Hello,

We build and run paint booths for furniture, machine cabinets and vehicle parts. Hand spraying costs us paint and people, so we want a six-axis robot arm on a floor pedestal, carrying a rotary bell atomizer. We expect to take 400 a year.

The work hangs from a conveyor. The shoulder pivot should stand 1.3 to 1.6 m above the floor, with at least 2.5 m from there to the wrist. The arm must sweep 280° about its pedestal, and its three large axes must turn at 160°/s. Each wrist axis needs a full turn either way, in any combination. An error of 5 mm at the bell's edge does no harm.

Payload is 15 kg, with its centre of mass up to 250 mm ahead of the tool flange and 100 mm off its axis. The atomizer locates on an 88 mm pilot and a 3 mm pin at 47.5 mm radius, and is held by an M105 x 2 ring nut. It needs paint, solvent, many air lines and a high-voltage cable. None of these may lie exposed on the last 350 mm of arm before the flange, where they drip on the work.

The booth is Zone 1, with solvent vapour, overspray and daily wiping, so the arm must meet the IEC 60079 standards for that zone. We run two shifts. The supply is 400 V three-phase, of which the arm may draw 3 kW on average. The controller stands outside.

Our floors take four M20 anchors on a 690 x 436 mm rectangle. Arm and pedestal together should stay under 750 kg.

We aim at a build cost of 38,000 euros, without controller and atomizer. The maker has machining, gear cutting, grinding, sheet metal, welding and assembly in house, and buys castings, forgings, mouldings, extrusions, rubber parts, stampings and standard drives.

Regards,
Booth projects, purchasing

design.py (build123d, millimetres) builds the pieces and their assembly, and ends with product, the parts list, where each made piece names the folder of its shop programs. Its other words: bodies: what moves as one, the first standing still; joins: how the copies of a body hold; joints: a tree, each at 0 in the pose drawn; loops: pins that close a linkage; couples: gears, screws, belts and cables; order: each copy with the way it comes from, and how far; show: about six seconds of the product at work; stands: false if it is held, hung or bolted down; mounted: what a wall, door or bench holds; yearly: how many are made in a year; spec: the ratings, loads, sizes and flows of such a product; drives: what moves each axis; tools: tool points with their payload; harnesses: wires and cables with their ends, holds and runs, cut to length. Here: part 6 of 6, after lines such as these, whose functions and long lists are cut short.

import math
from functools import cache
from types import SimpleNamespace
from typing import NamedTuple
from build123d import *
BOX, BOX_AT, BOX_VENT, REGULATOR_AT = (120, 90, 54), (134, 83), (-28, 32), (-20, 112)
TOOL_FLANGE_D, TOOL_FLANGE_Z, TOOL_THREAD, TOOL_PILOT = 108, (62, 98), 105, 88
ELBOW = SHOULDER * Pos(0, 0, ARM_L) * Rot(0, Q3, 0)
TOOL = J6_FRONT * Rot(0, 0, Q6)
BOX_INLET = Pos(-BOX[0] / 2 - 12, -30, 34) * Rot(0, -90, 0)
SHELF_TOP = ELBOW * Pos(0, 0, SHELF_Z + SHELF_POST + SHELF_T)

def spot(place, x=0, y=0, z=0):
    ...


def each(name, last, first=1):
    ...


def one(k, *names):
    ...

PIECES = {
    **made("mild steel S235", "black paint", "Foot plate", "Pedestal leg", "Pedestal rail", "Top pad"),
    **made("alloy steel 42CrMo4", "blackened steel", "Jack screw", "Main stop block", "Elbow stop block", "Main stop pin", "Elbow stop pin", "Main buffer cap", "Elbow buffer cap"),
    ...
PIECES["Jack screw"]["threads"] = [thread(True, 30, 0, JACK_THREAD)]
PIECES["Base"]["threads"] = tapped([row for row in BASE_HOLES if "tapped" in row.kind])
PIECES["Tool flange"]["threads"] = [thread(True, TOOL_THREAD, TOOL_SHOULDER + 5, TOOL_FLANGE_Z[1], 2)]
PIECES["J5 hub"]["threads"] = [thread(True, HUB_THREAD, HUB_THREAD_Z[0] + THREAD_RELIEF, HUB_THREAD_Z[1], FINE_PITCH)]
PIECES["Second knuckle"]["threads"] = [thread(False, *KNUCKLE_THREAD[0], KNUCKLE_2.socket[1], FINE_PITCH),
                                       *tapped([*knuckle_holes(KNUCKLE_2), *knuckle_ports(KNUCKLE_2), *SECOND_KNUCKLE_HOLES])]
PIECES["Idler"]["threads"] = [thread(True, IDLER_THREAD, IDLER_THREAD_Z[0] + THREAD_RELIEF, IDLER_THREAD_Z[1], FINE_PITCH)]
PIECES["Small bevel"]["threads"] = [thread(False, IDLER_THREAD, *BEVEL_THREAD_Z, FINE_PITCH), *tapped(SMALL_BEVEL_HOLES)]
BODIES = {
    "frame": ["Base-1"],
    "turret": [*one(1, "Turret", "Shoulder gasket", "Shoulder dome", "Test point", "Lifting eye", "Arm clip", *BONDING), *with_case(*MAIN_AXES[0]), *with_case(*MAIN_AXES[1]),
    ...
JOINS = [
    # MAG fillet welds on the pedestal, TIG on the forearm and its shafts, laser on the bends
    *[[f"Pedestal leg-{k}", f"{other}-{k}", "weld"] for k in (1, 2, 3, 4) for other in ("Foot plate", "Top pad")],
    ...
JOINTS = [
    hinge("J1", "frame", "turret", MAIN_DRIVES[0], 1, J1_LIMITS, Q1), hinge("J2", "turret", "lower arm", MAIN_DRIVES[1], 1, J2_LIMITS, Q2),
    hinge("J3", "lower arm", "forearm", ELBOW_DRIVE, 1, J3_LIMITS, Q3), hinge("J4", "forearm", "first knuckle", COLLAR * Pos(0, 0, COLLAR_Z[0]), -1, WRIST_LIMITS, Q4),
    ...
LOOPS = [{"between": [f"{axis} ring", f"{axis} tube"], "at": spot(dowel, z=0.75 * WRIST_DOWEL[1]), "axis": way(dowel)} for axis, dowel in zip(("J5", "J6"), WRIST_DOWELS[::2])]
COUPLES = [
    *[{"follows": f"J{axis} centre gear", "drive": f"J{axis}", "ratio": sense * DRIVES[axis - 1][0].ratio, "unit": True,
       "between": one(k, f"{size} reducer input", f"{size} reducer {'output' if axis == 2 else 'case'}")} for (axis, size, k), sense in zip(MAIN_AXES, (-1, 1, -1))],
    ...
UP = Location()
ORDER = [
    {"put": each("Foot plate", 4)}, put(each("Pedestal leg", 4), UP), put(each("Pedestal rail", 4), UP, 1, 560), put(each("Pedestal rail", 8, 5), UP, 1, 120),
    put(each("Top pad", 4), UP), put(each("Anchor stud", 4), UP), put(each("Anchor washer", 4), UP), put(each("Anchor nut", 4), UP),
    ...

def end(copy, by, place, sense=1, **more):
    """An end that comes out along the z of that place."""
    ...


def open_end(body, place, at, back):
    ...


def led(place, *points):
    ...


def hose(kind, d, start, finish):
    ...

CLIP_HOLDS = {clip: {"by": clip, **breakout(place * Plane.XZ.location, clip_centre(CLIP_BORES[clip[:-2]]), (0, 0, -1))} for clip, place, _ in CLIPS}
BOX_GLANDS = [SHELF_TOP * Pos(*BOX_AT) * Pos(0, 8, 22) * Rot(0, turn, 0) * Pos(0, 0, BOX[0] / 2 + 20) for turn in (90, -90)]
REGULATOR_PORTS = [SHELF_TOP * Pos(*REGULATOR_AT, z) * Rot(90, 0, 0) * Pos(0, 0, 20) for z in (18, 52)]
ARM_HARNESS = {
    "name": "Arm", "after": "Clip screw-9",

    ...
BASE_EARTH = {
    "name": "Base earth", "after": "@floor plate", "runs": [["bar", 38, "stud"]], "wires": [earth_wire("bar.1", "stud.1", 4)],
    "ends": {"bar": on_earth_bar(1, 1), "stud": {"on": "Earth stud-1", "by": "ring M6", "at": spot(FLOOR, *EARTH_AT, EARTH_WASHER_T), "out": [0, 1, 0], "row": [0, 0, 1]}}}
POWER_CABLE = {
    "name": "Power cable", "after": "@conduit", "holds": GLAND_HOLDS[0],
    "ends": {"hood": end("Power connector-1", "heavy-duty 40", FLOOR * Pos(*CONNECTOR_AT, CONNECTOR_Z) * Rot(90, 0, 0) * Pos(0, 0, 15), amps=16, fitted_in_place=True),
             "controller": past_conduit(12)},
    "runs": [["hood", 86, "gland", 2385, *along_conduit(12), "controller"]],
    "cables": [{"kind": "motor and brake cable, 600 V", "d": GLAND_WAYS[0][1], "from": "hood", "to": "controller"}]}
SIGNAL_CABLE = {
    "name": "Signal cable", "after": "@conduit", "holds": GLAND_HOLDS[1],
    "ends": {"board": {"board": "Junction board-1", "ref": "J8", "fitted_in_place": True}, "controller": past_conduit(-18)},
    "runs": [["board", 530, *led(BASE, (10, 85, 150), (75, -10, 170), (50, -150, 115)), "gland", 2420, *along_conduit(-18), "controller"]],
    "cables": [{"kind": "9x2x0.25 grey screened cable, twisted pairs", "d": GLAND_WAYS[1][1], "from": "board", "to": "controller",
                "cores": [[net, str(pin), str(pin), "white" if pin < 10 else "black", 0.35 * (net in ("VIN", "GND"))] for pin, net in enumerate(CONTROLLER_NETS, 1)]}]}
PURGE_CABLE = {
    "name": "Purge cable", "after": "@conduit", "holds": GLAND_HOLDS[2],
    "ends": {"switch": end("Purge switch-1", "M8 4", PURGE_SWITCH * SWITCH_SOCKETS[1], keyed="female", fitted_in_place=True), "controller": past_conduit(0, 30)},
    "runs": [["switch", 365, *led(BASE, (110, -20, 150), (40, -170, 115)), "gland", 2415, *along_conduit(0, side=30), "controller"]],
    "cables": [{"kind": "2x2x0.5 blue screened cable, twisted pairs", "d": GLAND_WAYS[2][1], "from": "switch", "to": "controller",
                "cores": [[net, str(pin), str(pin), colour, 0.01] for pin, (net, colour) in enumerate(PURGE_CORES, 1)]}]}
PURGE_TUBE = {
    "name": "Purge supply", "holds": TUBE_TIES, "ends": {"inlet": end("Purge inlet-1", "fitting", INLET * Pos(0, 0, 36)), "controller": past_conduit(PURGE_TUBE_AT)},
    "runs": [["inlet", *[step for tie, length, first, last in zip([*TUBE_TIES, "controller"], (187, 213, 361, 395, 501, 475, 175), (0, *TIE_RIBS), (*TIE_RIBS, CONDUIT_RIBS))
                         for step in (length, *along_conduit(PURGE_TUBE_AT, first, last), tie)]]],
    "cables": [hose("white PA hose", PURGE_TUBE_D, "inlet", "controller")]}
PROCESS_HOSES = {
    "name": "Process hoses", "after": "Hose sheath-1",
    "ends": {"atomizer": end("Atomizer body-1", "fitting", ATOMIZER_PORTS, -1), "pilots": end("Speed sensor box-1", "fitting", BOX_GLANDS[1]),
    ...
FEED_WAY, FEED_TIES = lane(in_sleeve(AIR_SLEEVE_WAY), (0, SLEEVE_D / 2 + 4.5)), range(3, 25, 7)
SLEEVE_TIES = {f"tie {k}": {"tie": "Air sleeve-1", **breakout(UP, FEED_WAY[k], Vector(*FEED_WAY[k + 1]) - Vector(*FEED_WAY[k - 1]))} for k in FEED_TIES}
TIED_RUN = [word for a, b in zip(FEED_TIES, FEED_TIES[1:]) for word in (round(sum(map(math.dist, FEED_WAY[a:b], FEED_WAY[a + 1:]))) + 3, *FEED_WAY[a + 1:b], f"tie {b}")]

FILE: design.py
BOX_FEED = {
    "name": "Box feed", "after": "Hose sheath-1", "holds": {"Line clip-1": CLIP_HOLDS["Line clip-1"], **SLEEVE_TIES},
    "ends": {"regulator": end("Air regulator-1", "fitting", REGULATOR_PORTS[0]), "box": end("Speed sensor box-1", "lead", BOX_GLANDS[0]),
             "air panel": open_end("forearm", UP, FEED_WAY[-1], Vector(*FEED_WAY[-2]) - Vector(*FEED_WAY[-1]))},
    "runs": [["regulator", 190, "Line clip-1"], ["box", 520, *led(ELBOW, (245, 70, 222), (205, 26, 215), (40, 18, 190)), "Line clip-1"],
             ["Line clip-1", 230, "tie 3", *TIED_RUN, 145, "air panel"]],
    "cables": [hose("black PU hose", 4, "air panel", "regulator"), {**hose("grey screened control cable", 4.5, "box", "air panel"), "amps": 0.12}]}
BOX_TUBE = {
    "name": "Box tube", "after": "Hose sheath-1", "runs": [["regulator", 110, "box"]], "cables": [hose("white PU hose", 4, "regulator", "box")],
    "ends": {"regulator": end("Air regulator-1", "fitting", REGULATOR_PORTS[1]), "box": end("Speed sensor box-1", "fitting", SHELF_TOP * Pos(*BOX_AT) * BOX_INLET)}}
HARNESSES = [ARM_HARNESS, BASE_EARTH, POWER_CABLE, SIGNAL_CABLE, PURGE_CABLE, PURGE_TUBE, PROCESS_HOSES, BOX_FEED, BOX_TUBE]

STROKES = [(-56, 32, -26, -39, 12, -53), (-102, 8, 10, -90, 24, -87), (-167, 46, -21, -194, 14, -44),
           (-166, 60, -14, -185, 10, -36), (-103, 34, 24, -114, 9, -43), (-54, 49, -15, -55, 11, -42), (0, 0, 0, 0, 0, 0)]

product = {
    "name": "Six-axis paint robot with hollow wrist and bell atomizer, on a pedestal",
    "yearly": 400,
    "pieces": PIECES, "bodies": BODIES, "joins": JOINS, "joints": JOINTS, "loops": LOOPS, "couples": COUPLES, "order": ORDER, "harnesses": HARNESSES,
    "drives": [
        {"joint": "J1", "by": one(1, "Main motor", "Main rotor"), "rated": 2950, "peak": 7500, "speed": 160, "brake": True},
        {"joint": "J2", "by": one(2, "Main motor", "Main rotor"), "rated": 2950, "peak": 7500, "speed": 160, "brake": True},
        {"joint": "J3", "by": one(1, "Elbow motor", "Elbow rotor"), "rated": 950, "peak": 2450, "speed": 160, "brake": True},
        # each wrist axis has its speed alone; J4 and J5 share 590 degrees a second, all three 770. J6's motor turns with J4 as well as with J5
        {"joint": "J4", "by": one(1, "Wrist motor", "Wrist rotor"), "rated": 93, "peak": 250, "speed": 375, "brake": True},
        {"joint": "J5", "by": one(2, "Wrist motor", "Wrist rotor"), "rated": 90, "peak": 170, "speed": 430, "brake": True, "with": "J4"},
        {"joint": "J6", "by": one(3, "Wrist motor", "Wrist rotor"), "rated": 45, "peak": 90, "speed": 545, "brake": True, "with": "J5"},
        {"joint": "bell", "by": one(1, "Air shroud", "Bell cup"), "rated": 0.1, "peak": 0.2, "speed": 270000}],
    "tools": [{"on": "Tool flange-1", "at": spot(TOOL, z=TOOL_FLANGE_Z[1]), "payload_kg": 15}],
    "stands": False, "mounted": [*each("Foot plate", 4), *each("Anchor stud", 4)],  # the studs go on 170 into the concrete, bonded there
    "show": [{"move": {**{f"J{axis}": turn for axis, turn in enumerate(pose, 1)}, "bell": 720 * k}, "seconds": 1} for k, pose in enumerate(STROKES, 1)],
    "spec": {"grams": 654000,  # the robot's 530 kg, with an estimated 112 kg of pedestal and 12 kg of atomizer, hoses and conduit
             "volts": 400, "watts": 3000, "mates": [["Tool flange-1", f"M{TOOL_THREAD}x2"]]},
}
